Hand-over after the visit to the feeder-axis builder

The customer builds handling modules for a large electronics manufacturer and has its prices cut every year. It needs a 400 W AC servo motor, 20,000 a year. This is a middle-priced product, and cost will be raised at every renewal. Bearings and seals must therefore be catalogue sizes that several suppliers sell.

**Duty**
- 1.27 N·m at 3,000 rpm, continuous; 3.81 N·m peak; 6,000 rpm for light return strokes.
- Their drive gives a 300 V DC link, 2.4 A rated and 7.2 A peak. It reads absolute position within one turn, 20 bits, on a 5 V serial line.
- Rotor inertia at most 0.45 kg cm². Smooth at creep speed.
- 180 N radial at the middle of the shaft end and 90 N axial either way, for 15,000 hours at 3,000 rpm.
- The axis is horizontal, so no holding brake.

**Fit**
- 60 mm servo flange: 50 H7 recess, 4 mm deep; four M4 screws on a 70 mm circle, driven from behind the flange with a straight key.
- Shaft end 14 h6, reaching 30 mm from the mounting face, with an M5 thread. Run-out to DIN SPEC 42955, class N.
- A removable panel stands 135 mm behind the mounting face. Motors sit side by side at 66 mm pitch. Nothing may rise more than 47 mm above the shaft's axis.
- At most 1.8 kg.
- Two leads, power and encoder, leave toward the mounting plate and reach at least 400 mm. Each must stand an 80 N pull. Plugs: 2 x 2 ways at 5.7 mm, and the six-way IEEE 1394 form.

**Surroundings**
- 40 °C air, dust and splashes: IP54, plugs excepted.

**Our side**
We are a motor maker with our own machining, winding and assembly. New tools are allowed if this volume pays for them. We have no welding, and the bench fitters should not have to set anything by eye.

## Design

**What the numbers ask**

1.27 N·m at 3,000 rpm is 399 W. The drive's 2.4 A and 7.2 A both ask for at least 0.53 N·m per ampere. The 300 V link caps the winding from the other side, because back EMF grows with the same constant.

The radial load acts 15 mm in front of the mounting face. With bearing centres 10.3 and 96.5 mm behind the face, the front bearing carries 180 × 111.5 / 86.2 = 233 N and the rear one 53 N.

**A body that leaves the bolts free**

The M4 screws sit 24.7 mm out in both directions, so a plain 60 mm square body would cover them. A round 60 mm tube would clear them, but round a 56 mm stator it leaves a 2 mm wall with no room for casing screws. I take a square with its corners cut back: two crossed bars, 60 x 40 mm. A 7 mm screw head clears the sides of the flute by about 1.2 mm, and each lobe has room for a screw.

From the face rearward come a 9 mm flange, 84 mm of housing, a 5 mm bearing shield and a 24 mm encoder cover, 122 mm in all. A cable outlet at the back would have only 13 mm before the panel, too little to bend a 5 mm lead. The leads therefore leave forward from a low hood on top of the cover.

**Stator: wound open, closed afterwards**

A one-piece stator would have slot mouths of about 1.8 mm, and a winding needle has to pass through them and keep a lane free between the coils. I divide the ring into nine teeth, wind each one in the open, and slide them together with a keyhole tongue and groove. Each coil has 66 turns of 0.45 mm wire, three coils in series to a phase.

With an estimated 0.88 T in the gap, the loss from the offset magnet rows included, the constant is 3√2 × 198 turns × 0.866 × 0.88 T × 54 mm × 15.8 mm = 0.55 N·m/A. Rated torque then takes 2.3 A and peak torque 6.9 A. A 50 mm stack would need 2.5 A and 7.5 A, more than the drive gives, so the stack is 54 mm.

The sheets are 0.5 mm M400-50A. At 972 stator sheets a motor, a progressive die pays easily. It half-shears two pegs in every sheet but a pack's last, and they press into the next sheet, so the packs need no welding. Glass-filled PPS insulators cap the teeth, and aramid paper lines the slots. Eighteen pins moulded into the rear insulators go straight into a ring-shaped board, which makes the series links and the star point. That replaces hand-joined wires.

**Holding the stator in a thin wall**

Round the stator the wall is only 1.7 mm thick at the flutes. I shrink the housing onto the stator with 0.076 to 0.136 mm of interference. At 115 °C aluminium outgrows steel by 11.5e-6 × 95 × 56 = 0.061 mm, so at least 0.015 mm remains. The wall then presses with 0.015 / 56 × 69,000 × 1.7 / 28 = 1.1 MPa, which at a friction of 0.15 holds about 40 N·m, against 3.81.

The tightest fit stretches the housing by 0.136 / 56, which is about 168 MPa on average and more in the flutes. Die-cast A380 and 6063-T6 are at or near yield there. The housing is therefore a 6061-T6 extrusion, sawn, bored and tapped. It yields at about 240 MPa. Whether the flutes stay below that isn't shown: their peak stress must be worked out before release, and fit or wall changed if it is too high. A dowel sets the stator's exact angle. All nine teeth have the notch for it, so the mandrel that carries the ring must be keyed to the phase socket to pick the right one.

Flange, shield, cover and hood are A380 die-castings. Their ribs and pockets come out of the die. The hood is cast to size; on the other three, faces, seats, spigots and holes are machined.

**Rotor**

Inertia sets the diameter. A solid 31 mm cylinder, 54 mm long, at 7.6 g/cm³ has 0.37 kg cm². The gaps between the magnets take some of that away, balance rings and shaft ends add a little more, and about 0.39 results. At 33 mm the cylinder alone would have 0.48.

Six poles against nine teeth cog every 20°. I split the magnets into two rows, 10° apart, so that the rows largely cancel. Both rows use the same core pack, one of them turned over on the same two guide rods.

At 6,000 rpm a 6.9 g magnet pulls outward with about 38 N on 330 mm² of adhesive, which is little. A glass-fibre wrap keeps the magnets in place if a bond ages. It leaves 0.5 mm of air to the stator.

**Bearings, and which one is fixed**

The front bearing is a 6002, which follows from the 14 mm shaft end. Its 32 mm outside passes the 32.4 mm stator bore, so the rotor goes in with both bearings mounted. The rear one is a 6001.

Hot, the casing outgrows the shaft by some 0.09 mm between the bearings. If the front bearing were fixed, that growth would land in the encoder's gap. I fix the rear one with a shoulder, a circlip and retaining compound, and let the front one float on a 117 N wave spring. An O-ring in the front seat stops the outer ring from creeping.

The rear bearing has the hardest life: 90 + 117 = 207 N axial and 53 N radial make an equivalent load of about 346 N. Against 5.4 kN that is some 21,000 hours at 3,000 rpm. The front one reaches about 27,000.

The shaft is C45. Bending at the front bearing is 180 × 25.3 / 331 = 14 MPa, so the interfaces set its diameters, not its strength.

**Heat and sealing**

A phase is 28 m of wire, 3.1 Ω cold. When hot, the winding loses about 3 × 2.31² × 3.1 × 1.47 = 73 W. I estimate 140 °C in the winding and 110 to 115 °C on the casing at rated torque, both still to be tested. That rules out nitrile seals and PVC leads. I use FKM for the O-rings and the shaft seal, silicone for the hood's gasket and grommet, and cross-linked polyolefin for the jackets.

Three spigots carry 1 mm O-rings squeezed by 20 %. The countersink round the dowel is filled with epoxy once the housing has cooled.

**Leads and encoder**

The encoder is a bought optical kit, clocked by a flat on the shaft. Its zero is measured and stored at the final test, so nothing is turned by hand. Phase cores pass round one side of it and the screened signal sleeve round the other.

Each lead carries a crimped square ring that lies between two ribs of the hood. With 80 N at a 5 mm lever on a rib root 8 mm wide and 2 mm thick, the stress is 75 MPa, about half of what A380 stands. The grommet only seals.

**Order of work**

The wound stator goes into the hot housing, then the flange is screwed on. The rotor with its shield is guided in between centres, because the magnets pull sideways. Shaft seal, encoder, plugs, cover and hood follow, and the warning label goes on last. For service, the hood and cover come off and the plugs are within reach. The leads are long enough inside for the cover to stand off meanwhile.

**Check against the brief**

- Rated and peak torque: 2.3 A and 6.9 A by calculation, but the 4 % in hand rests on an estimated field, and magnets lose about 0.1 % per kelvin. The constant with hot magnets must be worked out; below 0.53 N·m/A, stack or magnets must change. To be tested, above all for saturation at the peak.
- 6,000 rpm: not certain even for light strokes. Back EMF peaks near 280 V of the 300 V link, so little torque is left, and cold magnets raise it. The customer must say whether the drive can weaken the field.
- Inertia 0.39 of 0.45 kg cm²: met. Creep-speed smoothness: to be tested.
- Shaft loads and life: met for bearing fatigue, 21,000 hours at the weaker bearing against 15,000. The life of grease and shaft seal in this heat is to be tested.
- Flange, shaft end and key access: met; the shaft is 14 mm thick over its front 26 mm, and 15 mm from there on, level with the floor of the recess. Run-out: shaft ground between centres; to be tested.
- Length 122 mm of 135, width 60 mm at 66 mm pitch, 42 mm above the axis at the hood and about 43 mm at the leads, of 47: met.
- Mass 1.6 of 1.8 kg: met.
- Leads about 470 mm (power) and 435 mm (encoder), forward, with the plugs asked for: met. 80 N pull: the hood holds by calculation; the crimp's grip is to be tested.
- Position, 20 bits in one turn: met by the kit as long as its seat stays below 115 °C, which is to be tested.
- IP54 and continuous duty at 40 °C: to be tested.
- Catalogue bearings and seals: met for the bearings' sizes, though their ACM seals and 150 °C grease narrow the choice. That several suppliers sell the shaft seal 5 mm wide, and the O-rings with 1 mm cord, is still to be confirmed. The encoder's seat fits one kit's pattern, so that item is harder to bargain over.
- No welding: met. Nothing set by eye: met only with the keyed mandrel, since the dowel alone would accept nine positions of the stator.
- Cost: not costed, nor whether the volume pays for the casting dies and moulds; both are due before release.

The weak spots are heat and the thin wall. The casing is too hot to touch at full load, and whoever takes the panel off has its rear end in front of them. A hot-surface label, a yellow triangle of 25 mm on aluminium foil, is therefore glued to the back of the cover. It warns, but the casing stays as hot. The burn hazard is open: the customer has yet to be asked for a guard or a cooling time before the panel comes off. The encoder kit is rated for 115 °C, which leaves it almost no margin. The motor can't be released until the encoder's seat has been shown to stay below 115 °C. Failing that, it needs a winding with less loss or a kit for more heat. In the cold the shrink fit tightens further, so the flutes need a test at the lowest storage temperature. Without power the shaft turns freely, which only suits a horizontal axis.

design.py (build123d, millimetres) builds the pieces and their assembly, and ends with product, the parts list, where each made piece names the folder of its shop programs. Its other words: bodies: what moves as one, the first standing still; joins: how the copies of a body hold; joints: a tree, each at 0 in the pose drawn; flexible: thin and springy; cables: drawn only; order: each copy with the way it comes from, and how far; show: about six seconds of the product at work; stands: false if it is held, hung or bolted down; mounted: what a wall, door or bench holds; in_place: wound, tied or threaded where it sits; carries: the load of its use; yearly: how many are made in a year; spec: the ratings, loads, sizes and flows of such a product; drives: what moves each axis; tools: tool points with their payload. Part 1 of 2:

FILE: design.py
"""AC servo motor, 60 mm frame, 400 W, with a plain shaft and two flying leads."""

import math

from build123d import *


# Round pieces are built about z, which runs from the mounting face to the rear; their y is up.
# Sizes named ..._AT are measured that way from the mounting face.

# Frame
FRAME = 60
AXIS_HEIGHT = FRAME / 2
LOBE_WIDTH, LOBE_RADIUS, FLUTE_RADIUS = 40, 3, 3.5
FLANGE_THICK, HOUSING_LENGTH, SHIELD_THICK, COVER_LENGTH = 9, 84, 5, 24
SHIELD_AT = FLANGE_THICK + HOUSING_LENGTH
COVER_AT = SHIELD_AT + SHIELD_THICK
DRAFT = 1  # on the outside of the castings
CORE_DRAFT = 3
CAST_FILLET = 0.8
LEAD_IN = 0.4

# Mounting face: the usual 60 mm servo frame, pilot 50 h7, four M4 bolts on a 70 circle
FLANGE_RADIUS = 4
BOLT_CIRCLE, BOLT_HOLE, BOLT_ANGLES = 70, 4.5, [45, 135, 225, 315]
PILOT_D, PILOT_HIGH, PILOT_CHAMFER = 50, 3, 0.6
RING_GROOVE_OUTER, RING_GROOVE_INNER, RING_GROOVE_DEEP = 46, 36, 2.5
PILOT_RIB_WIDE, PILOT_RIB_SUNK = 10, 0.5

# Casing screws; each lobe of the section has room for one
LOBE_ANGLE = 32
CASE_SCREW_CIRCLE, COVER_SCREW_CIRCLE = 61.5, 63
FLANGE_SCREW_ANGLES = [LOBE_ANGLE + 90 * k for k in range(4)]
COVER_SCREW_ANGLES = [side + way * LOBE_ANGLE for side in (0, 180) for way in (-1, 1)]
SHIELD_SCREW_ANGLES = [angle + 90 for angle in COVER_SCREW_ANGLES]
FLANGE_SINK_D, FLANGE_SINK_DEEP = 6, 3.5
SHIELD_SINK_D, SHIELD_SINK_DEEP = 5, 2.7
PITCH = {2.5: 0.45, 3: 0.5, 5: 0.8}
CLEARANCE_HOLE = {2.5: 2.9, 3: 3.4}
TAP_DRILL = {2.5: 2.05, 3: 2.5, 5: 4.2}
DRILL_PAST, HOOD_DRILL_PAST, END_DRILL_PAST = 1.5, 0.8, 3  # a blind hole runs on past its thread
FLANGE_THREAD_DEEP, SHIELD_THREAD_DEEP, HOOD_THREAD_DEEP = 8, 7, 4.8
UNDERCUT_D, UNDERCUT_WIDE = 56.4, 1.3  # lets the stator's edge reach its shoulder
TIP_RELIEF_D = 3.6  # cones in the housing under the tips of the cover screws
WASHER_D, WASHER_HOLE, WASHER_THICK = 6, 3.2, 0.4  # DIN 6798 A 3.2

# Spigots with O-rings of 1 mm cord
FRONT_BORE, REAR_BORE, COVER_BORE = 55, 57, 54  # H7
SPIGOT_PLAY, SPIGOT_LONG = 0.04, 4
CORD, GROOVE_DEEP, GROOVE_WIDE, GROOVE_FROM_FACE = 1, 0.78, 1.3, 1.3
FLANGE_INSIDE, SHIELD_INSIDE = 50, 51

# Bearings and shaft seal: bore, outside, width. The front bearing floats and passes through the stator; the rear one is fixed.
# With the rated 180 N and 90 N on the shaft they last 27,000 and 21,000 hours at 3000 rpm.
FRONT_BEARING, REAR_BEARING = (15, 32, 9), (12, 28, 8)  # 6002 and 6001
JOURNAL_OVER = 0.005  # k5: of the C3 play of 0.018, 0.011 is left on average
FLOATING_PLAY, BOND_PLAY = 0.01, 0.02  # H6 with an O-ring against creep in front, G6 with retaining compound behind
SEAL = (15, 32, 5)
SEAL_AT = -2.5
SEAL_OVER = 0.1  # ISO 6194 press allowance
SEAL_WALL, SEAL_WALL_HOLE = 1.5, 25
SPRING_AT = SEAL_AT + SEAL[2] + SEAL_WALL
SPRING_ROOM = 1.8  # 90 N/mm over 1.3 gives 117 N at 1030 MPa, and 99 to 135 N within a tolerance of 0.2
FRONT_BEARING_AT = SPRING_AT + SPRING_ROOM
FRONT_BEARING_END = FRONT_BEARING_AT + FRONT_BEARING[2]
CREEP_RING_AT = FRONT_BEARING_AT + FRONT_BEARING[2] / 2
FRONT_HUB_D, FRONT_HUB_END, FLANGE_WEB_AT = 39, 14, 2.5
FLANGE_RIBS, RIB_THICK, FLANGE_CORE_D, FLANGE_CORE_DEEP = 8, 2.5, 4, 6
REAR_BEARING_AT = 92.5
REAR_BEARING_END = REAR_BEARING_AT + REAR_BEARING[2]
REAR_HUB_D, REAR_SHOULDER_HOLE = 34, 23
SEAT_FILLET = 0.2  # clears the corner of the fixed bearing, so that its face lies on the shoulder
SHIELD_WEB, SHIELD_BOSS_WIDE, SHIELD_BOSS_HIGH, SHIELD_RIB_ANGLE = 2.5, 5.5, 4.5, 120
BORE_CLIP_GROOVE_D, BORE_CLIP_GROOVE_WIDE, BORE_CLIP_THICK = 29.4, 1.3, 1.2  # DIN 472 28
SHAFT_CLIP_GROOVE_D, SHAFT_CLIP_GROOVE_WIDE, SHAFT_CLIP_THICK = 11.5, 1.1, 1  # DIN 471 12

# Stator: nine wound segments, each a pack of 0.5 sheet that the die interlocks; x runs out along the tooth
STACK_AT, SHEET, SHEETS = 23, 0.5, 108
STACK = SHEET * SHEETS
STACK_END = STACK_AT + STACK
LOCK_D, LOCK_HIGH, LOCK_OVER = 1.2, 0.3, 0.02  # half-sheared pegs, each pressed into the next sheet
PEG_SLOT_PLAY = 0.3  # of two holes that grip pegs, one is a slot: the pegs' distance may be off by half of this
LOCK_SEAT_D = LOCK_D - 2 * LOCK_OVER  # pierced in the end sheet of a pack
TEETH = 9
TOOTH_PITCH = 360 / TEETH
# The housing is shrunk on at 200 C. With its K7 bore and the ring within 0.015 the fit is 0.076 to 0.136 tight,
# and still grips when the motor is hot. The thin wall in the flutes needs the strength of 6061-T6 for it.
STATOR_BORE, STATOR_OVER, STATOR_LEAD_IN = 56, 0.1, 2
STATOR_D, AIR_BORE = STATOR_BORE + STATOR_OVER, 32.4
TOOTH_WIDE, TOOTH_ROOT, YOKE_FACE, YOKE_KNEE, SLOT_FILLET = 6, 17.3, 23.9, 6.6, 0.5
SHOE_WIDE, SHOE_SLOPE = 9.4, 30
TONGUE_D, TONGUE_OUT, TONGUE_RADIUS, TONGUE_PLAY = 1.6, 0.45, 26.4, 0.04  # a keyhole joint
TOOTH_LOCKS, PEGS, PEG_HOLE = [(19, 0), (24, 0)], [(25.7, -2.7), (25.7, 2.7)], 1.5
DOWEL_D, DOWEL_LONG, DOWEL_OVER, DOWEL_AT, DOWEL_ANGLE = 2.5, 3, 0.02, 72, 270  # clocks the stator
DOWEL_SINK = 3.5  # holds a ring of epoxy round the dowel's end
NOTCH_WIDE, NOTCH_DEEP, NOTCH_FILLET = DOWEL_D + 0.1, 1.2, 0.25

# Insulation for 300 V to earth: 2.4 through air and 3 along a surface at least.
# A liner wraps each side of a coil; its two flaps overlap between the phases and shut the mouth of the slot.
FILM, FLAP_GAP, OUTER_FLAP_TO, INNER_FLAP_TO = 0.2, 0.04, 22.5, 18.5
LINER_LAP, LINER_ROOM = 2.8, 2.9  # the liner runs on past the steel, along the flank of the insulator
LINER_LONG = STACK + 2 * LINER_LAP

# Winding: 66 turns of 0.45 wire in six layers, drawn at the wire's largest size over the enamel and without nesting.
# Three coils in series a phase, in star: 6.1 ohms and about 33 V per 1000 rpm between lines, 0.55 N m/A.
WIRE, ENAMEL, LAYER_TURNS = 0.513, 0.05, [12, 11, 12, 11, 11, 9]
COIL_FROM, COIL_TO = TOOTH_ROOT + FILM, YOKE_FACE - FILM
COIL_INSIDE, COIL_CORNER, SADDLE_HIGH = TOOTH_WIDE + 2 * FILM, 0.5, 3.3
INSULATOR_HIGH, INSULATOR_WALL, INSULATOR_DRAFT, INNER_WALL_WIDE, STANDOFF_WIDE = 7.6, 1.1, 0.6, 10.6, 2.6
BLOCK_WIDE, BLOCK_HIGH, BLOCK_RADIUS, PEG_LONG, PEG_OVER = 13, 4.8, 26.8, 1.5, 0.04
PIN_D, PIN_FOOT, PIN_LONG, PIN_CHAMFER, PIN_RADIUS, PIN_ANGLE = 0.8, 3, 6.3, 0.2, 25.2, 7
PIN_HEAD_D, PIN_HEAD_HIGH = 1.1, 0.4  # anchors the pin in the moulding
TOOTH_ANGLES = [(DOWEL_ANGLE + (k + 1) * TOOTH_PITCH) % 360 for k in range(TEETH)]
PIN_ANGLES = [TOOTH_ANGLES[0] + k * TOOTH_PITCH + way * PIN_ANGLE for k in range(TEETH) for way in (-1, 1)]

# Connection board, and the socket on its back that stands through the shield; x runs outward, y round the axis
BOARD_AT = STACK_END + INSULATOR_HIGH
BOARD_D, BOARD_HOLE, BOARD_THICK, BOARD_PIN_HOLE = 54, 34, 1.2, 1.1
PHASE_RADIUS, PHASE_ANGLE, PHASE_PITCH = 21.2, PIN_ANGLES[2], 4
PHASE_WAYS = [(0, k * PHASE_PITCH) for k in (-1, 0, 1)]
PHASE_SOCKET, PHASE_SOCKET_HIGH, PHASE_SOCKET_WALL, PHASE_SOCKET_CORNER = (4.6, 12.6), 18, 0.6, 0.75
PHASE_NOSE, PHASE_GRIP, PHASE_BARB, PHASE_PIN_D = 7, 4, 0.3, 1
PHASE_FOOT_FROM, PHASE_FOOT_TO, PHASE_FOOT_WIDE, PHASE_FOOT_THICK = -2.8, 0.5, 1.2, 0.4
SLOT_PLAY, BUSH_RIM, BUSH_RIM_THICK, BUSH_OVER = 0.75, 0.6, 1, 0.05
CORE_D, CORE_LANE, CORE_BEND, CORE_RING = 1.6, 1.7, 5.5, 21.5  # 0.5 mm2; four cores run round the encoder, two by two

# Rotor: six poles in two rows, half a cogging period apart; 0.39 kg cm2
POLES, ROWS, SKEW = 6, 2, 10
CORE_FLATS, CORE_RIB_D, CORE_BORE, CORE_OVER = 24, 28, 16, 0.08
INDEX_D, INDEX_CIRCLE = 1.5, 20  # two holes for the guide rods of the press
PACK_SHEETS, PACK_LONG = SHEETS // ROWS, STACK / ROWS
MAGNET_WIDE, MAGNET_THICK, MAGNET_CROWN, MAGNET_PLAY, MAGNET_END_PLAY = 12.4, 3.5, 10, 0.1, 0.4
MAGNET_LONG = PACK_LONG - MAGNET_END_PLAY
ROTOR_D = CORE_FLATS + 2 * MAGNET_THICK
WRAP_THICK = 0.2
BALANCE_D, BALANCE_THICK = 27, 2

# Shaft: end 14 h6 x 30 with an M5 centre hole
SHAFT_D, SHAFT_OUT, SHAFT_CHAMFER, SHAFT_STEP_AT = 14, 30, 1, -4
END_SINK = 7
END_THREAD_DEEP = 12.5
COLLAR_D, NECK_D, STUB_D, STUB_PLAY, SHAFT_EDGE = 19, 15, 8, 0.006, 0.3
STUB_AT, STUB_END, STUB_THREAD_DEEP, STUB_SINK = 102.8, 109, 9, 4.5
STUB_FLAT, STUB_FLAT_LONG = 3.4, 3  # clocks the code disc

# Encoder and earth points, on the back of the shield
ENCODER_AT = COVER_AT + SPIGOT_LONG
ENCODER_D, ENCODER_HIGH, ENCODER_EAR, ENCODER_BOARD = 35, 10, 2.5, 1.2
ENCODER_FENCE, ENCODER_FENCE_HIGH, FENCE_GATE = 1.1, 15.5, (195, 230)  # walls the board off from the phase cores
HUB_FLOOR, TRACK_RADIUS = 1.5, 12
BOSS_CIRCLE, ENCODER_SCREW_ANGLES, EARTH_ANGLE, SCREEN_ANGLE = 43, [60, 240], 300, 180
LUG_ANGLES = [EARTH_ANGLE, SCREEN_ANGLE]
LUG_THICK, LUG_REACH, LUG_HIGH = 0.8, 5, 6
SOCKET_PLACE, SOCKET_WIDE, SOCKET_HIGH, SOCKET_DEEP, SIGNAL_GRIP = (1, -9), 8, 3, 4, 2
SIGNAL_D, SIGNAL_PITCH, SIGNAL_FAN, DRAIN_D = 0.6, 1, 7, 0.9
SIGNAL_SLEEVE_D, SIGNAL_BEND, SIGNAL_RING = 2.4, 7.3, 22

# Cover
COVER_ROOM, COVER_BACK, COVER_BORE_DEEP = 52.6, 2.5, SPIGOT_LONG + 0.3
RECESS_DEEP, RECESS_RADIUS, RECESS_BLEND = 3.5, 3, 1.4
COVER_CORE_D, COVER_CORE_DEEP = 4.6, 14
WINDOW_AT, WINDOW_LONG, WINDOW_WIDE, WINDOW_RADIUS = 112.5, 9, 16, 2
WARNING_SIDE, WARNING_CORNER, WARNING_THICK = 25, 1.5, 0.2  # hot-surface label on the back, seen when the panel is off

# Hood, grommet and gasket: x along the shaft, z up from the top of the cover
HOOD_AT, HOOD_LONG, HOOD_WIDE, HOOD_HIGH, HOOD_EAVES = 110.5, 21, 33, 12, 8
HOOD_TOP_WIDE, HOOD_TOP_LONG, HOOD_EDGE, HOOD_DRAFT = 21, 10, 0.5, 1.5
HOOD_SCREWS = [(x, y) for x in (-5.5, 4.5) for y in (-13.5, 13.5)]
HOOD_POCKET, HOOD_FLOOR, POCKET_EDGE = 6, 6, 0.35
HOOD_WALL, HOOD_FRONT_WALL, HOOD_REAR_WALL, HOOD_ROOM_WIDE, ROOM_DRAFT = 2, 1.5, 3, 18.6, 2
GASKET_LONG, GASKET_WIDE, GASKET_THICK, GASKET_ROOM, GASKET_PLAY = 19, 22, 1, 0.8, 0.1
NOSE_OUT, NOSE_WIDE, NOSE_HIGH, NOSE_RADIUS = 1.5, 19, 10, 3
NECK_WIDE, NECK_HIGH, NECK_LONG, GROMMET_RIM, GROMMET_OVER = 16.5, 8.6, 1.7, 1, 0.2
LEAD_D, LEAD_SPACING, LEAD_HIGH = 5, 9, 5
LEAD_PLACES = [-LEAD_SPACING / 2, LEAD_SPACING / 2]
GROMMET_HOLE = 4.4  # free size: leads and hood squeeze the rubber by 12 %
# Each lead's square stop ring lies between two slotted ribs of the hood, which take pull, push and twist (100 N: 3.5 MPa)
STOP_RING_FROM, STOP_RING_SIDE, STOP_RING_LONG, STOP_RING_BITE = 4.6, 8, 3, 0.2  # from the front of the hood
HOOD_RIB, RIB_SLOT = 1.3, LEAD_D + 0.2

# Plugs: x from the mating end toward the lead
POWER_PLUG_PLACE, POWER_PLUG_LONG, POWER_PLUG_SIDE, POWER_PLUG_WAIST = (76.5, -106.5, 5.5), 20, 11, 9.5
POWER_PITCH = 5.7  # the Mega-Fit grid
POWER_WAYS = [(y * POWER_PITCH / 2, z * POWER_PITCH / 2) for z in (1, -1) for y in (-1, 1)]
SLEEVE_GAP, SLEEVE_LONG, SLEEVE_D = 6, 28, 6.5
DATA_PLUG_PLACE, DATA_PLUG_LONG, DATA_PLUG_WIDE, DATA_PLUG_HIGH = (53, -75, 6), 43, 19, 12
DATA_NOSE_LONG, DATA_NOSE_WIDE, DATA_NOSE_HIGH, DATA_TIP = 9.5, 11, 6, 1.5
DATA_BEVEL_LONG, DATA_BEVEL_DEEP, BUTTON_FROM, BUTTON_LONG, BUTTON_HIGH = 4, 0.8, 25, 6.5, 7.5
DATA_WAYS = [(y, z) for y in (-2, 0, 2) for z in (-0.9, 0.9)]

UP = (Align.CENTER, Align.CENTER, Align.MIN)
DOWN = (Align.CENTER, Align.CENTER, Align.MAX)
FORWARD = (Align.MIN, Align.CENTER, Align.CENTER)


def lean(length, angle):
    return length * math.tan(math.radians(angle))


def polar(radius, angle):
    return radius * math.cos(math.radians(angle)), radius * math.sin(math.radians(angle))


def circle_of(diameter, angles, z=0):
    return [(*polar(diameter / 2, angle), z) for angle in angles]


def half_section(*corners):
    """A face to revolve about z, from corners (diameter, z) or (diameter, z, fillet)."""
    with BuildSketch(Plane.XZ) as face:
        with BuildLine():
            Polyline([(corner[0] / 2, corner[1]) for corner in corners], close=True)
        make_face()
        for d, z, radius in (corner for corner in corners if len(corner) == 3):
            fillet(face.vertices().sort_by_distance((d / 2, z, 0))[0], radius)
    return face.sketch


def frame_section(z=0, inset=0, top=None):
    """The fluted square of housing, shield and cover."""
    side, lobe = FRAME - 2 * inset, LOBE_WIDTH - 2 * inset
    top = top or side / 2
    with BuildSketch(Plane.XY.offset(z)) as face:
        RectangleRounded(side, lobe, LOBE_RADIUS - inset)
        with Locations((0, (top - side / 2) / 2)):
            RectangleRounded(lobe, top + side / 2, LOBE_RADIUS - inset)
        fillet(face.vertices().sort_by_distance((0, 0, 0))[:4], FLUTE_RADIUS + inset)
    return face.sketch


def spigot_side(bore, face, way):
    """Corners of a spigot with its O-ring groove, from the face that it stands on to its end."""
    d = bore - SPIGOT_PLAY
    root, near, far = d - 2 * GROOVE_DEEP, GROOVE_FROM_FACE, GROOVE_FROM_FACE + GROOVE_WIDE
    steps = [(d, 0), (d, near), (root, near), (root, far), (d, far), (d, SPIGOT_LONG - LEAD_IN), (d - 2 * LEAD_IN, SPIGOT_LONG)]
    return [(diameter, face + way * z) for diameter, z in steps]


def tapped_hole(size, deep, past=DRILL_PAST, sink=None):
    """Half section of a blind tapped hole that runs from z = 0 toward -z."""
    drill, sink = TAP_DRILL[size], sink or size + LEAD_IN
    floor = -deep - past
    return half_section((0, 0), (sink, 0), (size, (size - sink) / 2), (size, -deep), (drill, -deep), (drill, floor), (0, floor - lean(drill / 2, 20)))


def blind_thread(*sizes, **more):
    with BuildPart() as hole:
        revolve(tapped_hole(*sizes, **more), Axis.Z)
    return hole.part


# ---------------------------------------------------------------- casing


def cored_ring(inner, outer, floor, rim, ribs, rib_thick, rib_top):
    """The room that a die's core leaves between hub and spigot, less the ribs that cross it."""
    way, slope = math.copysign(1, rim - floor), 2 * lean(abs(rim - floor), CORE_DRAFT)
    with BuildPart() as room:
        revolve(half_section((inner, rim), (inner + slope, floor), (outer - slope, floor), (outer, rim)), Axis.Z)
        with BuildSketch(Plane.XY.offset(rib_top)):
            with Locations([Rot(Z=angle) * Pos((inner + outer) / 4, 0) for angle in ribs]):
                Rectangle((outer - inner) / 2 + 2, rib_thick)
        extrude(amount=abs(rib_top - floor) + 1, dir=(0, 0, -way), taper=-CORE_DRAFT, mode=Mode.SUBTRACT)
        between_ribs = room.faces().filter_by(Plane.XY).group_by(Axis.Z)[0 if way > 0 else -1].edges()
        fillet(between_ribs + room.edges().filter_by(lambda edge: edge.bounding_box().size.Z > 1 and way * (edge.center().Z - rib_top) < 0 and abs(edge.center().Y) > 0.1), CAST_FILLET)
    return room.part


def flange_pocket(stock=0):
    ribs = [360 / FLANGE_RIBS * k for k in range(FLANGE_RIBS)]
    return cored_ring(FRONT_HUB_D, FLANGE_INSIDE, FLANGE_WEB_AT, FLANGE_THICK + SPIGOT_LONG + stock, ribs, RIB_THICK, FLANGE_THICK - 1)


def flange_cores(stock=0):
    """The four lobes without a screw are cored out from behind, under the housing."""
    with BuildSketch(Plane.XY.offset(FLANGE_THICK + stock)) as face:
        with PolarLocations(CASE_SCREW_CIRCLE / 2, 4, -LOBE_ANGLE):
            Circle(FLANGE_CORE_D / 2 + lean(stock, CORE_DRAFT))
    return face.sketch


def pilot_groove(stock=0):
    """The ring groove in the pilot, less the four ribs that cross it toward the bolts."""
    floor, rim, slope = RING_GROOVE_DEEP - PILOT_HIGH, -PILOT_HIGH - stock, 2 * lean(RING_GROOVE_DEEP + stock, 2 * CORE_DRAFT)
    inner, outer = RING_GROOVE_INNER - 2 * lean(stock, 2 * CORE_DRAFT), RING_GROOVE_OUTER + 2 * lean(stock, 2 * CORE_DRAFT)
    with BuildPart() as groove:
        revolve(half_section((inner, rim), (inner + slope, floor), (outer - slope, floor), (outer, rim)), Axis.Z)
        with BuildSketch(Plane.XY.offset(PILOT_RIB_SUNK - PILOT_HIGH)):
            with PolarLocations((inner + outer) / 4, len(BOLT_ANGLES), BOLT_ANGLES[0]):
                Rectangle(outer - inner, PILOT_RIB_WIDE)
        extrude(amount=RING_GROOVE_DEEP, taper=-2 * CORE_DRAFT, mode=Mode.SUBTRACT)
        fillet(groove.faces().filter_by(Plane.XY).group_by(Axis.Z)[-1].edges(), 0.5)
    return groove.part


def make_front_flange():
    spigot_end = FLANGE_THICK + SPIGOT_LONG
    hub_end_d = FRONT_HUB_D - 2 * lean(FRONT_HUB_END - spigot_end, CORE_DRAFT)
    seat, pocket, groove = FRONT_BEARING[1] + FLOATING_PLAY, flange_pocket(), pilot_groove()
    with BuildPart() as flange:
        with BuildSketch():
            RectangleRounded(FRAME, FRAME, FLANGE_RADIUS)
        extrude(amount=FLANGE_THICK, taper=DRAFT)
        # pilot, and the ribbed groove in it
        revolve(half_section((0, 0), (PILOT_D, 0), (PILOT_D, PILOT_CHAMFER - PILOT_HIGH), (PILOT_D - 2 * PILOT_CHAMFER, -PILOT_HIGH), (0, -PILOT_HIGH)), Axis.Z)
        add(groove, mode=Mode.SUBTRACT)
        # spigot, bearing hub and the ribbed pocket between them
        revolve(half_section((0, FLANGE_THICK), *spigot_side(FRONT_BORE, FLANGE_THICK, 1), (FRONT_HUB_D, spigot_end), (hub_end_d, FRONT_HUB_END), (0, FRONT_HUB_END)), Axis.Z)
        add(pocket, mode=Mode.SUBTRACT)
        # seats of the shaft seal and the floating bearing
        revolve(half_section((0, -PILOT_HIGH), (SEAL[1] + 2 * LEAD_IN, -PILOT_HIGH), (SEAL[1], LEAD_IN - PILOT_HIGH), (SEAL[1], SPRING_AT - SEAL_WALL),
                             (SEAL_WALL_HOLE, SPRING_AT - SEAL_WALL), (SEAL_WALL_HOLE, SPRING_AT), (seat, SPRING_AT), (seat, FRONT_HUB_END - LEAD_IN),
                             (seat + 2 * LEAD_IN, FRONT_HUB_END), (0, FRONT_HUB_END)), Axis.Z, mode=Mode.SUBTRACT)
        with Locations((0, 0, CREEP_RING_AT)):
            Cylinder(FRONT_BEARING[1] / 2 + GROOVE_DEEP, GROOVE_WIDE, mode=Mode.SUBTRACT)  # groove of the O-ring against creep
        extrude(flange_cores(), -FLANGE_CORE_DEEP, taper=CORE_DRAFT, mode=Mode.SUBTRACT)
        with Locations(circle_of(BOLT_CIRCLE, BOLT_ANGLES)):
            Hole(BOLT_HOLE / 2)
        with Locations([Location(place, (180, 0, 0)) for place in circle_of(CASE_SCREW_CIRCLE, FLANGE_SCREW_ANGLES)]):
            CounterBoreHole(CLEARANCE_HOLE[3] / 2, FLANGE_SINK_D / 2, FLANGE_SINK_DEEP)
    return flange.part


def make_stator_housing():
    shoulder, seat_end = STACK_AT - FLANGE_THICK, STACK_END - FLANGE_THICK
    front_hole, rear_hole = blind_thread(3, FLANGE_THREAD_DEEP), blind_thread(2.5, SHIELD_THREAD_DEEP)
    with BuildPart() as housing:
        extrude(frame_section(), HOUSING_LENGTH)
        # stepped bore: the stator clears the O-ring's seat, is led in by a cone and stops on the shoulder
        revolve(half_section((0, 0), (FRONT_BORE + 2 * LEAD_IN, 0), (FRONT_BORE, LEAD_IN), (FRONT_BORE, shoulder), (UNDERCUT_D, shoulder),
                             (UNDERCUT_D, shoulder + UNDERCUT_WIDE), (STATOR_BORE, shoulder + UNDERCUT_WIDE), (STATOR_BORE, seat_end), (REAR_BORE, seat_end + STATOR_LEAD_IN),
                             (REAR_BORE, HOUSING_LENGTH - LEAD_IN), (REAR_BORE + 2 * LEAD_IN, HOUSING_LENGTH), (0, HOUSING_LENGTH)), Axis.Z, mode=Mode.SUBTRACT)
        with Locations(Location((*polar(FRAME / 2, DOWEL_ANGLE), DOWEL_AT - FLANGE_THICK), (90, 0, 0))):
            CounterSinkHole((DOWEL_D - DOWEL_OVER) / 2, DOWEL_SINK / 2, DOWEL_LONG, 90)
        with Locations([Location(place, (180, 0, 0)) for place in circle_of(CASE_SCREW_CIRCLE, FLANGE_SCREW_ANGLES)]):
            add(front_hole, mode=Mode.SUBTRACT)
        with Locations(circle_of(CASE_SCREW_CIRCLE, SHIELD_SCREW_ANGLES, HOUSING_LENGTH)):
            add(rear_hole, mode=Mode.SUBTRACT)
        with Locations(circle_of(COVER_SCREW_CIRCLE, COVER_SCREW_ANGLES, HOUSING_LENGTH)):
            Cone(0, TIP_RELIEF_D / 2, TIP_RELIEF_D / 2, align=DOWN, mode=Mode.SUBTRACT)
    return housing.part


def socket_outline(z, grow=0):
    """The section of the phase socket, or an outline that lies so far outside it."""
    with BuildSketch(Plane.XY.offset(z)) as face:
        RectangleRounded(*(size + 2 * grow for size in PHASE_SOCKET), PHASE_SOCKET_CORNER + grow)
    return face.sketch


def phase_slot(z):
    """Outline of the slot through which the phase socket passes the shield."""
    return Rot(Z=PHASE_ANGLE) * Pos(PHASE_RADIUS, 0) * socket_outline(z, SLOT_PLAY)


def shield_pocket(stock=0):
    web, bosses = SHIELD_THICK + SPIGOT_LONG - SHIELD_WEB, [*ENCODER_SCREW_ANGLES, *LUG_ANGLES, SHIELD_RIB_ANGLE]
    return cored_ring(REAR_HUB_D, SHIELD_INSIDE, web, -SPIGOT_LONG - stock, bosses, SHIELD_BOSS_WIDE, web - SHIELD_BOSS_HIGH)


def make_rear_shield():
    back, seat, pocket, slot = SHIELD_THICK + SPIGOT_LONG, REAR_BEARING[1] + BOND_PLAY, shield_pocket(), phase_slot(SHIELD_THICK + SPIGOT_LONG)
    nose, clip, shoulder = -SPIGOT_LONG, REAR_BEARING_AT - SHIELD_AT, REAR_BEARING_END - SHIELD_AT
    with BuildPart() as shield:
        extrude(frame_section(), SHIELD_THICK, taper=DRAFT)
        # a spigot for the housing and one for the cover, hollow behind the board
        revolve(half_section((0, 0), *spigot_side(REAR_BORE, 0, -1), (0, nose)), Axis.Z)
        revolve(half_section((0, SHIELD_THICK), *spigot_side(COVER_BORE, SHIELD_THICK, 1), (0, back)), Axis.Z)
        add(pocket, mode=Mode.SUBTRACT)
        # seat of the fixed bearing, with its circlip groove and the encoder's pilot bore
        revolve(half_section((0, nose), (seat + 2 * LEAD_IN, nose), (seat, nose + LEAD_IN), (seat, clip - BORE_CLIP_GROOVE_WIDE),
                             (BORE_CLIP_GROOVE_D, clip - BORE_CLIP_GROOVE_WIDE), (BORE_CLIP_GROOVE_D, clip), (seat, clip), (seat, shoulder, SEAT_FILLET),
                             (REAR_SHOULDER_HOLE, shoulder), (REAR_SHOULDER_HOLE, back - LEAD_IN), (REAR_SHOULDER_HOLE + 2 * LEAD_IN, back), (0, back)), Axis.Z, mode=Mode.SUBTRACT)
        extrude(slot, -SHIELD_WEB - CAST_FILLET, taper=CORE_DRAFT, mode=Mode.SUBTRACT)
        with Locations(circle_of(CASE_SCREW_CIRCLE, SHIELD_SCREW_ANGLES, SHIELD_THICK)):
            CounterBoreHole(CLEARANCE_HOLE[2.5] / 2, SHIELD_SINK_D / 2, SHIELD_SINK_DEEP)
        with Locations(circle_of(COVER_SCREW_CIRCLE, COVER_SCREW_ANGLES) + circle_of(BOSS_CIRCLE, ENCODER_SCREW_ANGLES)):
            Hole(2.5 / 2)  # M2.5
        with Locations(circle_of(BOSS_CIRCLE, LUG_ANGLES)):
            Hole(3 / 2)  # M3 for earth and screen
    return shield.part


def cover_section(z):
    """The cover's outline at z. Its top, which seals against the hood, is formed by a slide and has no draft."""
    return frame_section(z, lean(z, DRAFT), FRAME / 2)


def recessed_section(z):
    """The same, less the four open corners in which the heads of the cover screws lie; they blend into flank and flute."""
    radius, section = RECESS_RADIUS + lean(z - COVER_LENGTH + RECESS_DEEP, CORE_DRAFT), cover_section(z).moved(Pos(0, 0, -z))
    x, y = (size - radius + FRAME / 2 for size in polar(COVER_SCREW_CIRCLE / 2, LOBE_ANGLE))
    with BuildSketch(Plane.XY.offset(z)) as face:
        add(section)
        with GridLocations(2 * x, 2 * y, 2, 2):
            RectangleRounded(FRAME, FRAME, radius, mode=Mode.SUBTRACT)
        offset(amount=-RECESS_BLEND)
        offset(amount=RECESS_BLEND)
    return face.sketch


def cover_window():
    with BuildPart() as window:
        with BuildSketch(Plane.XZ.offset(-FRAME / 2)):
            with Locations((0, WINDOW_AT - COVER_AT)):
                RectangleRounded(WINDOW_WIDE, WINDOW_LONG, WINDOW_RADIUS)
        extrude(amount=8, taper=2)
    return window.part


def hood_screw_places():
    """The hood's screws on top of the cover, in the cover's coordinates."""
    return [(y, FRAME / 2, HOOD_AT + x - COVER_AT) for x, y in HOOD_SCREWS]


def cover_blank():
    floor, window = COVER_LENGTH - RECESS_DEEP, cover_window()
    body, back = [cover_section(z).face() for z in (0, floor)], [recessed_section(z).face() for z in (floor, COVER_LENGTH)]
    with BuildPart() as blank:
        loft(body, ruled=True)
        loft(back, ruled=True)
        add(window, mode=Mode.SUBTRACT)
    return blank.part


def cover_room(stock=0):
    ceiling = COVER_LENGTH - COVER_BACK
    return half_section((0, -stock), (COVER_ROOM + 2 * lean(stock, 2), -stock), (COVER_ROOM - 2 * lean(ceiling, 2), ceiling, 1.5), (0, ceiling))


def cover_cores(z=0):
    """The two lobes without a screw are cored out."""
    with BuildSketch(Plane.XY.offset(z)) as face:
        with Locations([place for place in circle_of(CASE_SCREW_CIRCLE, SHIELD_SCREW_ANGLES) if place[1] < 0]):
            Circle(COVER_CORE_D / 2 - lean(z, CORE_DRAFT))
    return face.sketch


def make_encoder_cover():
    blank, hood_hole = cover_blank(), blind_thread(2.5, HOOD_THREAD_DEEP, HOOD_DRILL_PAST)
    with BuildPart() as cover:
        add(blank)
        # the encoder's room, its sealing bore and the cored lobes
        revolve(cover_room(), Axis.Z, mode=Mode.SUBTRACT)
        revolve(half_section((0, 0), (COVER_BORE + 2 * LEAD_IN, 0), (COVER_BORE, LEAD_IN), (COVER_BORE, COVER_BORE_DEEP), (0, COVER_BORE_DEEP)), Axis.Z, mode=Mode.SUBTRACT)
        extrude(cover_cores(), COVER_CORE_DEEP, taper=CORE_DRAFT, mode=Mode.SUBTRACT)
        with Locations(circle_of(COVER_SCREW_CIRCLE, COVER_SCREW_ANGLES)):
            Hole(CLEARANCE_HOLE[2.5] / 2)
        with Locations([Location(place, (-90, 0, 0)) for place in hood_screw_places()]):
            add(hood_hole, mode=Mode.SUBTRACT)
    return cover.part


# ---------------------------------------------------------------- cable outlet


def arch(x, wide, high, radius, foot=0):
    """An outline across the hood at x: drafted sides and round upper corners."""
    slope = lean(high - foot, 2)
    with BuildSketch(Plane.YZ.offset(x)) as face:
        Polygon((-wide / 2, foot), (wide / 2, foot), (wide / 2 - slope, high), (slope - wide / 2, high), align=None)
        fillet(face.vertices().group_by(Axis.Y)[-1], radius)
    return face.sketch


def hood_ribs():
    """The two ribs that hang from the roof before and behind the stop rings, each with a slot for each lead."""
    roof, first = HOOD_HIGH - HOOD_WALL, STOP_RING_FROM - HOOD_LONG / 2
    off, spread = HOOD_RIB / 2 + lean(LEAD_HIGH + STOP_RING_SIDE / 2, ROOM_DRAFT), lean(LEAD_HIGH, ROOM_DRAFT)
    with BuildPart() as ribs:
        with BuildSketch():
            with Locations((first - off, 0), (first + STOP_RING_LONG + off, 0)):
                Rectangle(HOOD_RIB, HOOD_WIDE)
        extrude(amount=roof, taper=-ROOM_DRAFT)
        with BuildSketch(Plane.YZ):
            with Locations([(y, LEAD_HIGH) for y in LEAD_PLACES]):
                Circle(RIB_SLOT / 2)
                Trapezoid(RIB_SLOT + 2 * spread, LEAD_HIGH, 90 - ROOM_DRAFT, align=(Align.CENTER, Align.MAX))
        extrude(amount=HOOD_LONG, both=True, mode=Mode.SUBTRACT)
    return ribs.part


def hood_room():
    """What the core leaves under the hood: room for the grommet, the stop rings and the cores, and the gasket's bed."""
    front, rear, ribs = -HOOD_LONG / 2, HOOD_LONG / 2, hood_ribs()
    ridge, roof = front + HOOD_TOP_LONG, HOOD_HIGH - HOOD_WALL
    with BuildPart() as room:
        with BuildSketch():
            with Locations(((HOOD_FRONT_WALL - HOOD_REAR_WALL) / 2, 0)):
                RectangleRounded(HOOD_LONG - HOOD_FRONT_WALL - HOOD_REAR_WALL, HOOD_ROOM_WIDE, CAST_FILLET)
        extrude(amount=roof, taper=ROOM_DRAFT)
        with BuildSketch(Plane.XZ):
            Polygon((ridge, roof), (rear, HOOD_EAVES - HOOD_WALL), (rear, HOOD_HIGH), (ridge, HOOD_HIGH), align=None)
        extrude(amount=HOOD_WIDE, both=True, mode=Mode.SUBTRACT)
        extrude(arch(front, NECK_WIDE, NECK_HIGH, 2.5), NECK_LONG + GROMMET_RIM / 2)
        add(ribs, mode=Mode.SUBTRACT)
        with BuildSketch():
            RectangleRounded(GASKET_LONG + 2 * GASKET_PLAY, GASKET_WIDE + 2 * GASKET_PLAY, 1 + GASKET_PLAY)
        extrude(amount=GASKET_ROOM, taper=CORE_DRAFT)
    return room.part


def make_cable_hood():
    end, side, room = HOOD_LONG / 2, HOOD_WIDE / 2, hood_room()
    eaves_in, top_in = lean(HOOD_EAVES, HOOD_DRAFT), lean(HOOD_HIGH, HOOD_DRAFT)
    with BuildPart() as hood:
        # the roof falls to both sides and to the rear
        with BuildSketch(Plane.YZ):
            Polygon((0, 0), (side, 0), (side - eaves_in, HOOD_EAVES), (HOOD_TOP_WIDE / 2, HOOD_HIGH), (0, HOOD_HIGH), align=None)
            mirror(about=Plane.YZ)
        extrude(amount=HOOD_LONG, both=True)
        with BuildSketch(Plane.XZ):
            Polygon((-end, 0), (end, 0), (end - eaves_in, HOOD_EAVES), (HOOD_TOP_LONG - end, HOOD_HIGH), (top_in - end, HOOD_HIGH), align=None)
        extrude(amount=HOOD_WIDE, both=True, mode=Mode.INTERSECT)
        fillet(hood.faces().filter_by(lambda face: abs(face.normal_at().Z) < 0.1).edges().filter_by(lambda edge: edge.center().Z > 1), HOOD_EDGE)
        # screw pockets, open to the sides
        with BuildSketch(Plane.XY.offset(HOOD_FLOOR)):
            with Locations([(x, y + math.copysign(HOOD_POCKET / 2, y)) for x, y in HOOD_SCREWS]):
                SlotCenterToCenter(HOOD_POCKET, HOOD_POCKET, rotation=90)
        extrude(amount=HOOD_HIGH, taper=-2, mode=Mode.SUBTRACT)
        fillet(hood.edges(Select.NEW).filter_by(lambda edge: edge.center().Z > HOOD_FLOOR + POCKET_EDGE), POCKET_EDGE)
        with Locations(HOOD_SCREWS):
            Cone(CLEARANCE_HOLE[2.5] / 2, CLEARANCE_HOLE[2.5] / 2 + lean(HOOD_FLOOR, 2), HOOD_FLOOR, align=UP, mode=Mode.SUBTRACT)
        add(room, mode=Mode.SUBTRACT)
    return hood.part


def make_lead_grommet():
    """x = 0 is the front of the hood."""
    roof = HOOD_HIGH - HOOD_WALL
    with BuildPart() as grommet:
        extrude(arch(-NOSE_OUT, NOSE_WIDE, NOSE_HIGH, NOSE_RADIUS), NOSE_OUT)
        fillet(grommet.faces().sort_by(Axis.X)[0].edges().filter_by(lambda edge: edge.center().Z > 1), HOOD_EDGE)
        # it only seals: the neck is squeezed in the hood's notch, and the rim keeps it there
        extrude(arch(0, NECK_WIDE + GROMMET_OVER, NECK_HIGH + GROMMET_OVER, 2.5), NECK_LONG)
        extrude(arch(NECK_LONG, HOOD_ROOM_WIDE - 2 * GROMMET_OVER, roof - GROMMET_OVER, 1.5), GROMMET_RIM)
        with Locations(((HOOD_LONG - GASKET_LONG) / 2, 0, 0)):
            Box(GASKET_LONG, NOSE_WIDE, GASKET_ROOM, align=(Align.MIN, Align.CENTER, Align.MIN), mode=Mode.SUBTRACT)  # step over the gasket
        with Locations([Location((0, y, LEAD_HIGH), (0, 90, 0)) for y in LEAD_PLACES]):
            Hole(GROMMET_HOLE / 2)
    return grommet.part


def make_hood_gasket():
    with BuildPart() as gasket:
        with BuildSketch():
            RectangleRounded(GASKET_LONG, GASKET_WIDE, 1)
            with Locations((WINDOW_AT - HOOD_AT, 0)):
                RectangleRounded(WINDOW_LONG, WINDOW_WIDE, WINDOW_RADIUS, mode=Mode.SUBTRACT)
        extrude(amount=GASKET_THICK)
    return gasket.part


def make_phase_bushing():  # steadies the phase socket and keeps dust from the encoder; z = 0 is the back of the shield
    with BuildPart() as bushing:
        extrude(socket_outline(0, SLOT_PLAY + BUSH_OVER), -SHIELD_WEB, taper=CORE_DRAFT)
        extrude(socket_outline(0, SLOT_PLAY + BUSH_RIM), BUSH_RIM_THICK)
        extrude(socket_outline(0, -BUSH_OVER), SHIELD_WEB, both=True, mode=Mode.SUBTRACT)
    return bushing.part


# ---------------------------------------------------------------- stator


def in_slot(radius, off):
    """The point that lies so far out along the middle of the slot on a tooth's +y side, and so far off it toward the tooth."""
    return Vector(polar(radius, TOOTH_PITCH / 2)) + Vector(polar(off, TOOTH_PITCH / 2 - 90))


# The yoke's face turns at its knee, and meets the next segment squarely at this radius
SLOT_BOTTOM = in_slot(1, 0).dot(Vector(YOKE_FACE, YOKE_KNEE))
SLOT_CORNERS = [(TOOTH_ROOT, TOOTH_WIDE / 2), (YOKE_FACE, TOOTH_WIDE / 2), (YOKE_FACE, YOKE_KNEE)]


def slots_outline():
    """The half slots on both sides of a tooth."""
    tip, past = TOOTH_ROOT - lean((SHOE_WIDE - TOOTH_WIDE) / 2, SHOE_SLOPE), in_slot(SLOT_BOTTOM, -TOOTH_WIDE)
    with BuildSketch() as slots:
        Polygon((0, SHOE_WIDE / 2), (tip, SHOE_WIDE / 2), *SLOT_CORNERS, (past.X, past.Y), (0, past.Y), align=None)
        fillet([slots.vertices().sort_by_distance((*corner, 0))[0] for corner in SLOT_CORNERS], SLOT_FILLET)
        mirror(about=Plane.XZ)
    return slots.sketch


def peg_slot_ends(hole, slot):
    """The centres of the two ends of a slot that points at a round hole."""
    way = (Vector(slot) - Vector(hole)).normalized() * PEG_SLOT_PLAY / 2
    return [(end.X, end.Y) for end in (Vector(slot) - way, Vector(slot) + way)]


def peg_seats(d, hole, slot):
    """Seats for two pegs: a round hole that locates the one, and a slot that grips the other between its flanks."""
    with BuildSketch() as seats:
        with Locations(hole):
            Circle(d / 2)
        SlotCenterPoint(slot, peg_slot_ends(hole, slot)[0], d)
    return seats.sketch


def segment_outline():
    half, slots, seats = TOOTH_PITCH / 2, slots_outline(), peg_seats(PEG_HOLE, *PEGS)
    with BuildSketch() as outline:
        Circle(STATOR_D / 2)
        Circle(AIR_BORE / 2, mode=Mode.SUBTRACT)
        Polygon((0, 0), polar(STATOR_D, -half), polar(STATOR_D, half), align=None, mode=Mode.INTERSECT)
        add(slots, mode=Mode.SUBTRACT)
        # tongue and groove lock the segments into a ring
        with Locations(Rot(Z=half) * Pos(TONGUE_RADIUS, TONGUE_OUT)):
            Circle(TONGUE_D / 2)
        with Locations(Rot(Z=-half) * Pos(TONGUE_RADIUS, TONGUE_OUT)):
            Circle((TONGUE_D + TONGUE_PLAY) / 2, mode=Mode.SUBTRACT)
        # notch for the housing's dowel, hole and slot for the insulators' pegs
        with Locations((STATOR_D / 2, 0)):
            RectangleRounded(2 * NOTCH_DEEP, NOTCH_WIDE, NOTCH_FILLET, mode=Mode.SUBTRACT)
        add(seats, mode=Mode.SUBTRACT)
    return outline.sketch


def lamination(outline, locks):
    """A sheet with a peg above and a pit below at each lock. One punch forms both, so that like sheets match."""
    with BuildPart() as sheet:
        extrude(outline, SHEET, dir=(0, 0, 1))
        with Locations(locks):
            Cylinder((LOCK_D - LOCK_OVER) / 2, LOCK_HIGH, align=UP, mode=Mode.SUBTRACT)
        with Locations([(x, y, SHEET) for x, y in locks]):
            Cylinder(LOCK_D / 2, LOCK_HIGH, align=UP)
    return sheet.part


def end_lamination(outline, locks):
    """The last sheet of a pack is pierced at the locks, which parts it from the next pack."""
    seats = peg_seats(LOCK_SEAT_D, *locks)
    with BuildPart() as sheet:
        with BuildSketch():
            add(outline)
            add(seats, mode=Mode.SUBTRACT)
        extrude(amount=SHEET, dir=(0, 0, 1))
    return sheet.part


def make_stator_lamination():
    return lamination(segment_outline(), TOOTH_LOCKS)


def make_stator_end_lamination():
    return end_lamination(segment_outline(), TOOTH_LOCKS)


def liner_corners():
    """The outside of a liner: outer flap, shoe, flank, yoke, inner flap."""
    shoe, middle = Axis((*SLOT_CORNERS[0], 0), (*polar(1, 90 + SHOE_SLOPE), 0)), Axis(in_slot(0, FLAP_GAP), in_slot(1, 0))
    inner = 1.5 * FLAP_GAP + FILM
    return [in_slot(OUTER_FLAP_TO, FLAP_GAP), shoe.intersect(middle), *map(Vector, SLOT_CORNERS), in_slot(SLOT_BOTTOM, inner), in_slot(INNER_FLAP_TO, inner)]


def make_slot_liner():
    """A creased strip round the coil's side on the tooth's +y side; z = 0 is its middle."""
    with BuildPart() as liner:
        with BuildSketch():
            with BuildLine():
                FilletPolyline(liner_corners(), radius=SLOT_FILLET)
                offset(amount=FILM, side=Side.LEFT)
            make_face()
        extrude(amount=LINER_LONG / 2, both=True)
    return liner.part


def saddle_pocket():
    """What the mould cores out from under the saddle."""
    with BuildPart() as pocket:
        with BuildSketch():
            with Locations(((COIL_FROM + COIL_TO) / 2, 0)):
                RectangleRounded(COIL_TO - COIL_FROM - INSULATOR_WALL, TOOTH_WIDE - 2 * INSULATOR_WALL, 0.6)
        extrude(amount=SADDLE_HIGH - INSULATOR_WALL, taper=1)
    return pocket.part


def make_tooth_insulator():
    """Stands on the end of a tooth, z = 0, and carries the tooth's outline on for the liners."""
    slots, pocket = slots_outline(), saddle_pocket()
    with BuildPart() as insulator:
        # saddle under the end turns
        with BuildSketch(Plane.YZ.offset(COIL_FROM - INSULATOR_WALL / 2)) as saddle:
            Rectangle(TOOTH_WIDE, SADDLE_HIGH, align=(Align.CENTER, Align.MIN))
            fillet(saddle.vertices().group_by(Axis.Y)[-1], SADDLE_HIGH - LINER_ROOM)
        extrude(amount=COIL_TO - COIL_FROM + INSULATOR_WALL)
        # inner coil wall, and the outer one; both also carry the board
        with BuildSketch():
            with Locations((COIL_FROM, 0)):
                Rectangle(TOOTH_WIDE, INNER_WALL_WIDE, align=(Align.MAX, Align.CENTER))
            Circle(COIL_FROM - INSULATOR_WALL, mode=Mode.SUBTRACT)
            with Locations((COIL_TO + INSULATOR_WALL, 0)):
                Rectangle(2 * INSULATOR_WALL, STANDOFF_WIDE)
        extrude(amount=INSULATOR_HIGH, taper=INSULATOR_DRAFT)
        # block on the yoke
        with BuildSketch():
            Circle(BLOCK_RADIUS)
            with Locations((COIL_TO, 0)):
                Rectangle(BLOCK_RADIUS, BLOCK_WIDE, align=(Align.MIN, Align.CENTER), mode=Mode.INTERSECT)
        extrude(amount=BLOCK_HIGH, taper=INSULATOR_DRAFT)
        extrude(slots, LINER_ROOM, dir=(0, 0, 1), mode=Mode.SUBTRACT)
        add(pocket, mode=Mode.SUBTRACT)
        # two pegs, pressed into the pack
        with Locations(PEGS):
            Cylinder((PEG_HOLE + PEG_OVER) / 2, PEG_LONG, align=DOWN)
        chamfer(insulator.edges().group_by(Axis.Z)[0], PIN_CHAMFER)
    return insulator.part


def pin_places():
    return circle_of(2 * PIN_RADIUS, (-PIN_ANGLE, PIN_ANGLE), PIN_FOOT)


def make_terminal_insulator():
    """The insulator at the rear end, moulded round the heads of the coil's two pins."""
    plain, pin = make_tooth_insulator(), make_coil_pin()
    with BuildPart() as insulator:
        add(plain)
        with Locations(pin_places()):
            add(pin, mode=Mode.SUBTRACT)
    return insulator.part


def make_coil():  # the close-wound turns of a layer are drawn as one band
    """x along the stack, z from the yoke in along the tooth. The upper layers stop short where the slot narrows."""
    long = STACK + 2 * SADDLE_HIGH
    with BuildPart() as coil:
        for layer, turns in enumerate(LAYER_TURNS):
            with BuildSketch():
                for build, mode in ((layer * WIRE + WIRE - ENAMEL, Mode.ADD), (layer * WIRE, Mode.SUBTRACT)):
                    RectangleRounded(long + 2 * build, COIL_INSIDE + 2 * build, COIL_CORNER + build, mode=mode)
            extrude(amount=turns * WIRE)
        # at the end of each layer the wire climbs onto the next
        with Locations([(long / 2 + layer * WIRE, 0, layer % 2 * (LAYER_TURNS[layer] - 1) * WIRE) for layer in range(1, len(LAYER_TURNS))]):
            Box(WIRE / 2, WIRE, WIRE, align=UP)
    return coil.part


def make_coil_pin():
    with BuildPart() as pin:
        Cylinder(PIN_D / 2, PIN_LONG, align=UP)
        chamfer(pin.edges().group_by(Axis.Z)[-1], PIN_CHAMFER)
        Cylinder(PIN_HEAD_D / 2, PIN_HEAD_HIGH, align=UP)
    return pin.part


def make_connection_board():
    with BuildPart() as board:
        with BuildSketch():
            Circle(BOARD_D / 2)
            Circle(BOARD_HOLE / 2, mode=Mode.SUBTRACT)
        extrude(amount=BOARD_THICK)
        with Locations(circle_of(2 * PIN_RADIUS, PIN_ANGLES)):
            Hole(BOARD_PIN_HOLE / 2)
    return board.part


# ---------------------------------------------------------------- rotor

# From the front: diameter
SHAFT_STEPS = [
    (SHAFT_D, SHAFT_STEP_AT),
    (FRONT_BEARING[0] + JOURNAL_OVER, FRONT_BEARING_END),
    (COLLAR_D, STACK_AT - BALANCE_THICK),
    (CORE_BORE + CORE_OVER, STACK_END + BALANCE_THICK + 1),  # knurled
    (NECK_D, REAR_BEARING_AT),
    (REAR_BEARING[0] + JOURNAL_OVER, STUB_AT),
    (STUB_D - STUB_PLAY, STUB_END),
]

def make_shaft():
    """z = 0 lies in the mounting face."""
    front_hole, rear_hole = blind_thread(5, END_THREAD_DEEP, END_DRILL_PAST, END_SINK), blind_thread(3, STUB_THREAD_DEEP, DRILL_PAST, STUB_SINK)
    starts = [-SHAFT_OUT] + [end for _, end in SHAFT_STEPS]
    with BuildPart() as shaft:
        for (d, end), start in zip(SHAFT_STEPS, starts):
            with Locations((0, 0, start)):
                Cylinder(d / 2, end - start, align=UP)
        rims = [rim.sort_by(SortBy.RADIUS)[-1] for rim in shaft.edges().filter_by(GeomType.CIRCLE).group_by(Axis.Z)]
        chamfer(rims[1:], SHAFT_EDGE)
        chamfer(shaft.edges().group_by(Axis.Z)[0], SHAFT_CHAMFER)
        with Locations((0, 0, REAR_BEARING_END)):
            Cylinder(COLLAR_D / 2, SHAFT_CLIP_GROOVE_WIDE, align=UP, mode=Mode.SUBTRACT)  # circlip groove
            Cylinder(SHAFT_CLIP_GROOVE_D / 2, SHAFT_CLIP_GROOVE_WIDE, align=UP)
        with Locations(Location((0, 0, -SHAFT_OUT), (180, 0, 0))):
            add(front_hole, mode=Mode.SUBTRACT)
        with Locations((0, 0, STUB_END)):
            add(rear_hole, mode=Mode.SUBTRACT)
        with Locations((0, STUB_FLAT, STUB_END)):
            Box(STUB_D, STUB_D, STUB_FLAT_LONG, align=(Align.CENTER, Align.MIN, Align.MAX), mode=Mode.SUBTRACT)
    return shaft.part


# The poles lie half the skew off the index holes, so that a pack that is turned over gives the second row
POLE_ANGLES = [360 / POLES * k - SKEW / 2 for k in range(POLES)]
INDEX_HOLES = [polar(INDEX_CIRCLE / 2, angle) for angle in (0, 180)]
CORE_LOCKS = [polar(INDEX_CIRCLE / 2, angle) for angle in POLE_ANGLES[1::3]]  # two, opposite each other; they hold the pack until it is on the shaft


def core_outline():
    with BuildSketch() as outline:
        Circle(CORE_RIB_D / 2)
        Circle(CORE_BORE / 2, mode=Mode.SUBTRACT)
        # flat beds for the magnets; the ribs left between them set the pole pitch
        with PolarLocations(CORE_FLATS / 2, POLES, POLE_ANGLES[0]):
            Rectangle(MAGNET_THICK, MAGNET_WIDE + MAGNET_PLAY, align=(Align.MIN, Align.CENTER), mode=Mode.SUBTRACT)
        with Locations(INDEX_HOLES):
            Circle(INDEX_D / 2, mode=Mode.SUBTRACT)
    return outline.sketch


def make_rotor_lamination():
    return lamination(core_outline(), CORE_LOCKS)


def make_rotor_end_lamination():
    return end_lamination(core_outline(), CORE_LOCKS)


def make_balance_ring():  # closes the core; the holes that balance each rotor to G 2.5 are left out
    with BuildPart() as ring:
        with BuildSketch():
            Circle(BALANCE_D / 2)
            Circle(CORE_BORE / 2, mode=Mode.SUBTRACT)
        extrude(amount=BALANCE_THICK)
    return ring.part


# ---------------------------------------------------------------- bought parts


def make_magnet():  # loaf-shaped for a sinusoidal field
    with BuildPart() as magnet:
        with BuildSketch():
            with Locations((ROTOR_D / 2 - MAGNET_CROWN, 0)):
                Circle(MAGNET_CROWN)
            with Locations((CORE_FLATS / 2, 0)):
                Rectangle(ROTOR_D, MAGNET_WIDE, align=(Align.MIN, Align.CENTER), mode=Mode.INTERSECT)
        extrude(amount=MAGNET_LONG)
    return magnet.part


def make_magnet_wrap():
    with BuildPart() as wrap:
        Cylinder(ROTOR_D / 2 + WRAP_THICK, STACK, align=UP)
        Hole(ROTOR_D / 2)
    return wrap.part


def make_inner_ring(bearing):
    bore, outside, wide = bearing
    land, edge = bore + 0.32 * (outside - bore), 0.3
    with BuildPart() as ring:
        revolve(half_section((bore, edge), (bore + 2 * edge, 0), (land, 0), (land, wide), (bore + 2 * edge, wide), (bore, wide - edge)), Axis.Z)
        with Locations((0, 0, wide / 2)):
            Torus((bore + outside) / 4, 0.15 * (outside - bore) + 0.02, mode=Mode.SUBTRACT)  # raceway
    return ring.part


def make_outer_ring(bearing):  # with its seals and its row of balls
    bore, outside, wide = bearing
    land, edge = bore + 0.32 * (outside - bore) + 0.6, 0.3
    with BuildPart() as ring:
        revolve(half_section((land, 0), (outside - 2 * edge, 0), (outside, edge), (outside, wide - edge), (outside - 2 * edge, wide), (land, wide)), Axis.Z)
        with Locations((0, 0, wide / 2)):
            Torus((bore + outside) / 4, 0.15 * (outside - bore))
    return ring.part


def make_wave_spring():  # two nested turns of three waves, drawn as one and 0.2 into the flange and the bearing
    outside, inside, thick, waves, points = 31.4, 24.6, 2 * 0.35, 3, 36
    rise = (SPRING_ROOM + 0.4 - thick) / 2
    heights = [(SPRING_ROOM - thick) / 2 + rise * math.cos(2 * math.pi * waves * k / points) for k in range(points)]
    with BuildPart() as spring:
        with BuildLine() as edges:
            for radius in (outside / 2, inside / 2):
                Spline([(*polar(radius, 360 / points * k), z) for k, z in enumerate(heights)], periodic=True)
        add(Solid.extrude(Face.make_surface_from_curves(*edges.edges()), (0, 0, thick)))
    return spring.part


def make_circlip(seat, free_edge, thick, lug_d):
    """An open ring with two eyes: seat is the diameter that lies in the groove."""
    eyes = circle_of(seat + math.copysign(lug_d + 0.9, free_edge - seat), [270 + way * math.degrees(1.5 * lug_d / seat) for way in (-1, 1)])
    with BuildPart() as clip:
        with BuildSketch():
            Circle(max(seat, free_edge) / 2)
            Circle(min(seat, free_edge) / 2, mode=Mode.SUBTRACT)
            with Locations(eyes):
                Circle(lug_d / 2)
                Circle(lug_d / 4, mode=Mode.SUBTRACT)
            Polygon((0, 0), polar(2 * seat, 266), polar(2 * seat, 274), align=None, mode=Mode.SUBTRACT)
        extrude(amount=thick)
    return clip.part


def make_seal_case():
    _, outside, wide = SEAL
    with BuildPart() as case:
        revolve(half_section((16.8, 0), (22, 0), (22.4, 0.4), (26.6, 0.4), (27, 0), (outside - 0.6, 0), (outside + SEAL_OVER, 0.3), (outside + SEAL_OVER, wide - 0.4),
                             (outside - 0.6, wide), (outside - 2.4, wide), (outside - 2.4, 1), (16.8, 1)), Axis.Z)
    return case.part


def make_seal_lip():
    bore, outside, wide = SEAL
    with BuildPart() as lip:
        revolve(half_section((outside - 2.4, 1), (outside - 2.4, 2), (19, 2), (19, wide - 0.5), (16, wide - 0.5), (bore - 0.3, wide - 1.2), (bore + 0.6, 1)), Axis.Z)
    return lip.part


def make_o_ring(bore):
    with BuildPart() as ring:
        Torus((bore - CORD) / 2, CORD / 2)
    return ring.part


def make_dowel():
    with BuildPart() as dowel:
        Cylinder(DOWEL_D / 2, DOWEL_LONG, align=UP)
        chamfer(dowel.edges().filter_by(GeomType.CIRCLE), DOWEL_D / 10)
    return dowel.part


def screw_shank(size, long):
    return half_section((0, 0), (size, 0), (size, 0.12 * size - long), (0.76 * size, -long), (0, -long))


def make_cap_screw(size, long):  # ISO 4762
    head, key = {2.5: (4.5, 2), 3: (5.5, 2.5)}[size]
    with BuildPart() as screw:
        Cylinder(head / 2, size, align=UP)
        chamfer(screw.edges().group_by(Axis.Z)[-1], 0.09 * size)
        revolve(screw_shank(size, long), Axis.Z)
        with BuildSketch(Plane.XY.offset(size)):
            RegularPolygon(key / 2, 6, major_radius=False)
        extrude(amount=-0.55 * size, mode=Mode.SUBTRACT)
    return screw.part


def make_pan_screw(long):  # ISO 7045 M3
    head, high = 5.6, 2.4
    with BuildPart() as screw:
        Cylinder(head / 2, high, align=UP)
        fillet(screw.edges().group_by(Axis.Z)[-1], 1.3)
        revolve(screw_shank(3, long), Axis.Z)
        with BuildSketch(Plane.XZ):
            Polygon((-1.6, high), (-0.5, 1), (0.5, 1), (1.6, high), align=None)
        extrude(amount=0.35, both=True, mode=Mode.SUBTRACT)
        with BuildSketch(Plane.YZ):
            Polygon((-1.6, high), (-0.5, 1), (0.5, 1), (1.6, high), align=None)
        extrude(amount=0.35, both=True, mode=Mode.SUBTRACT)
    return screw.part
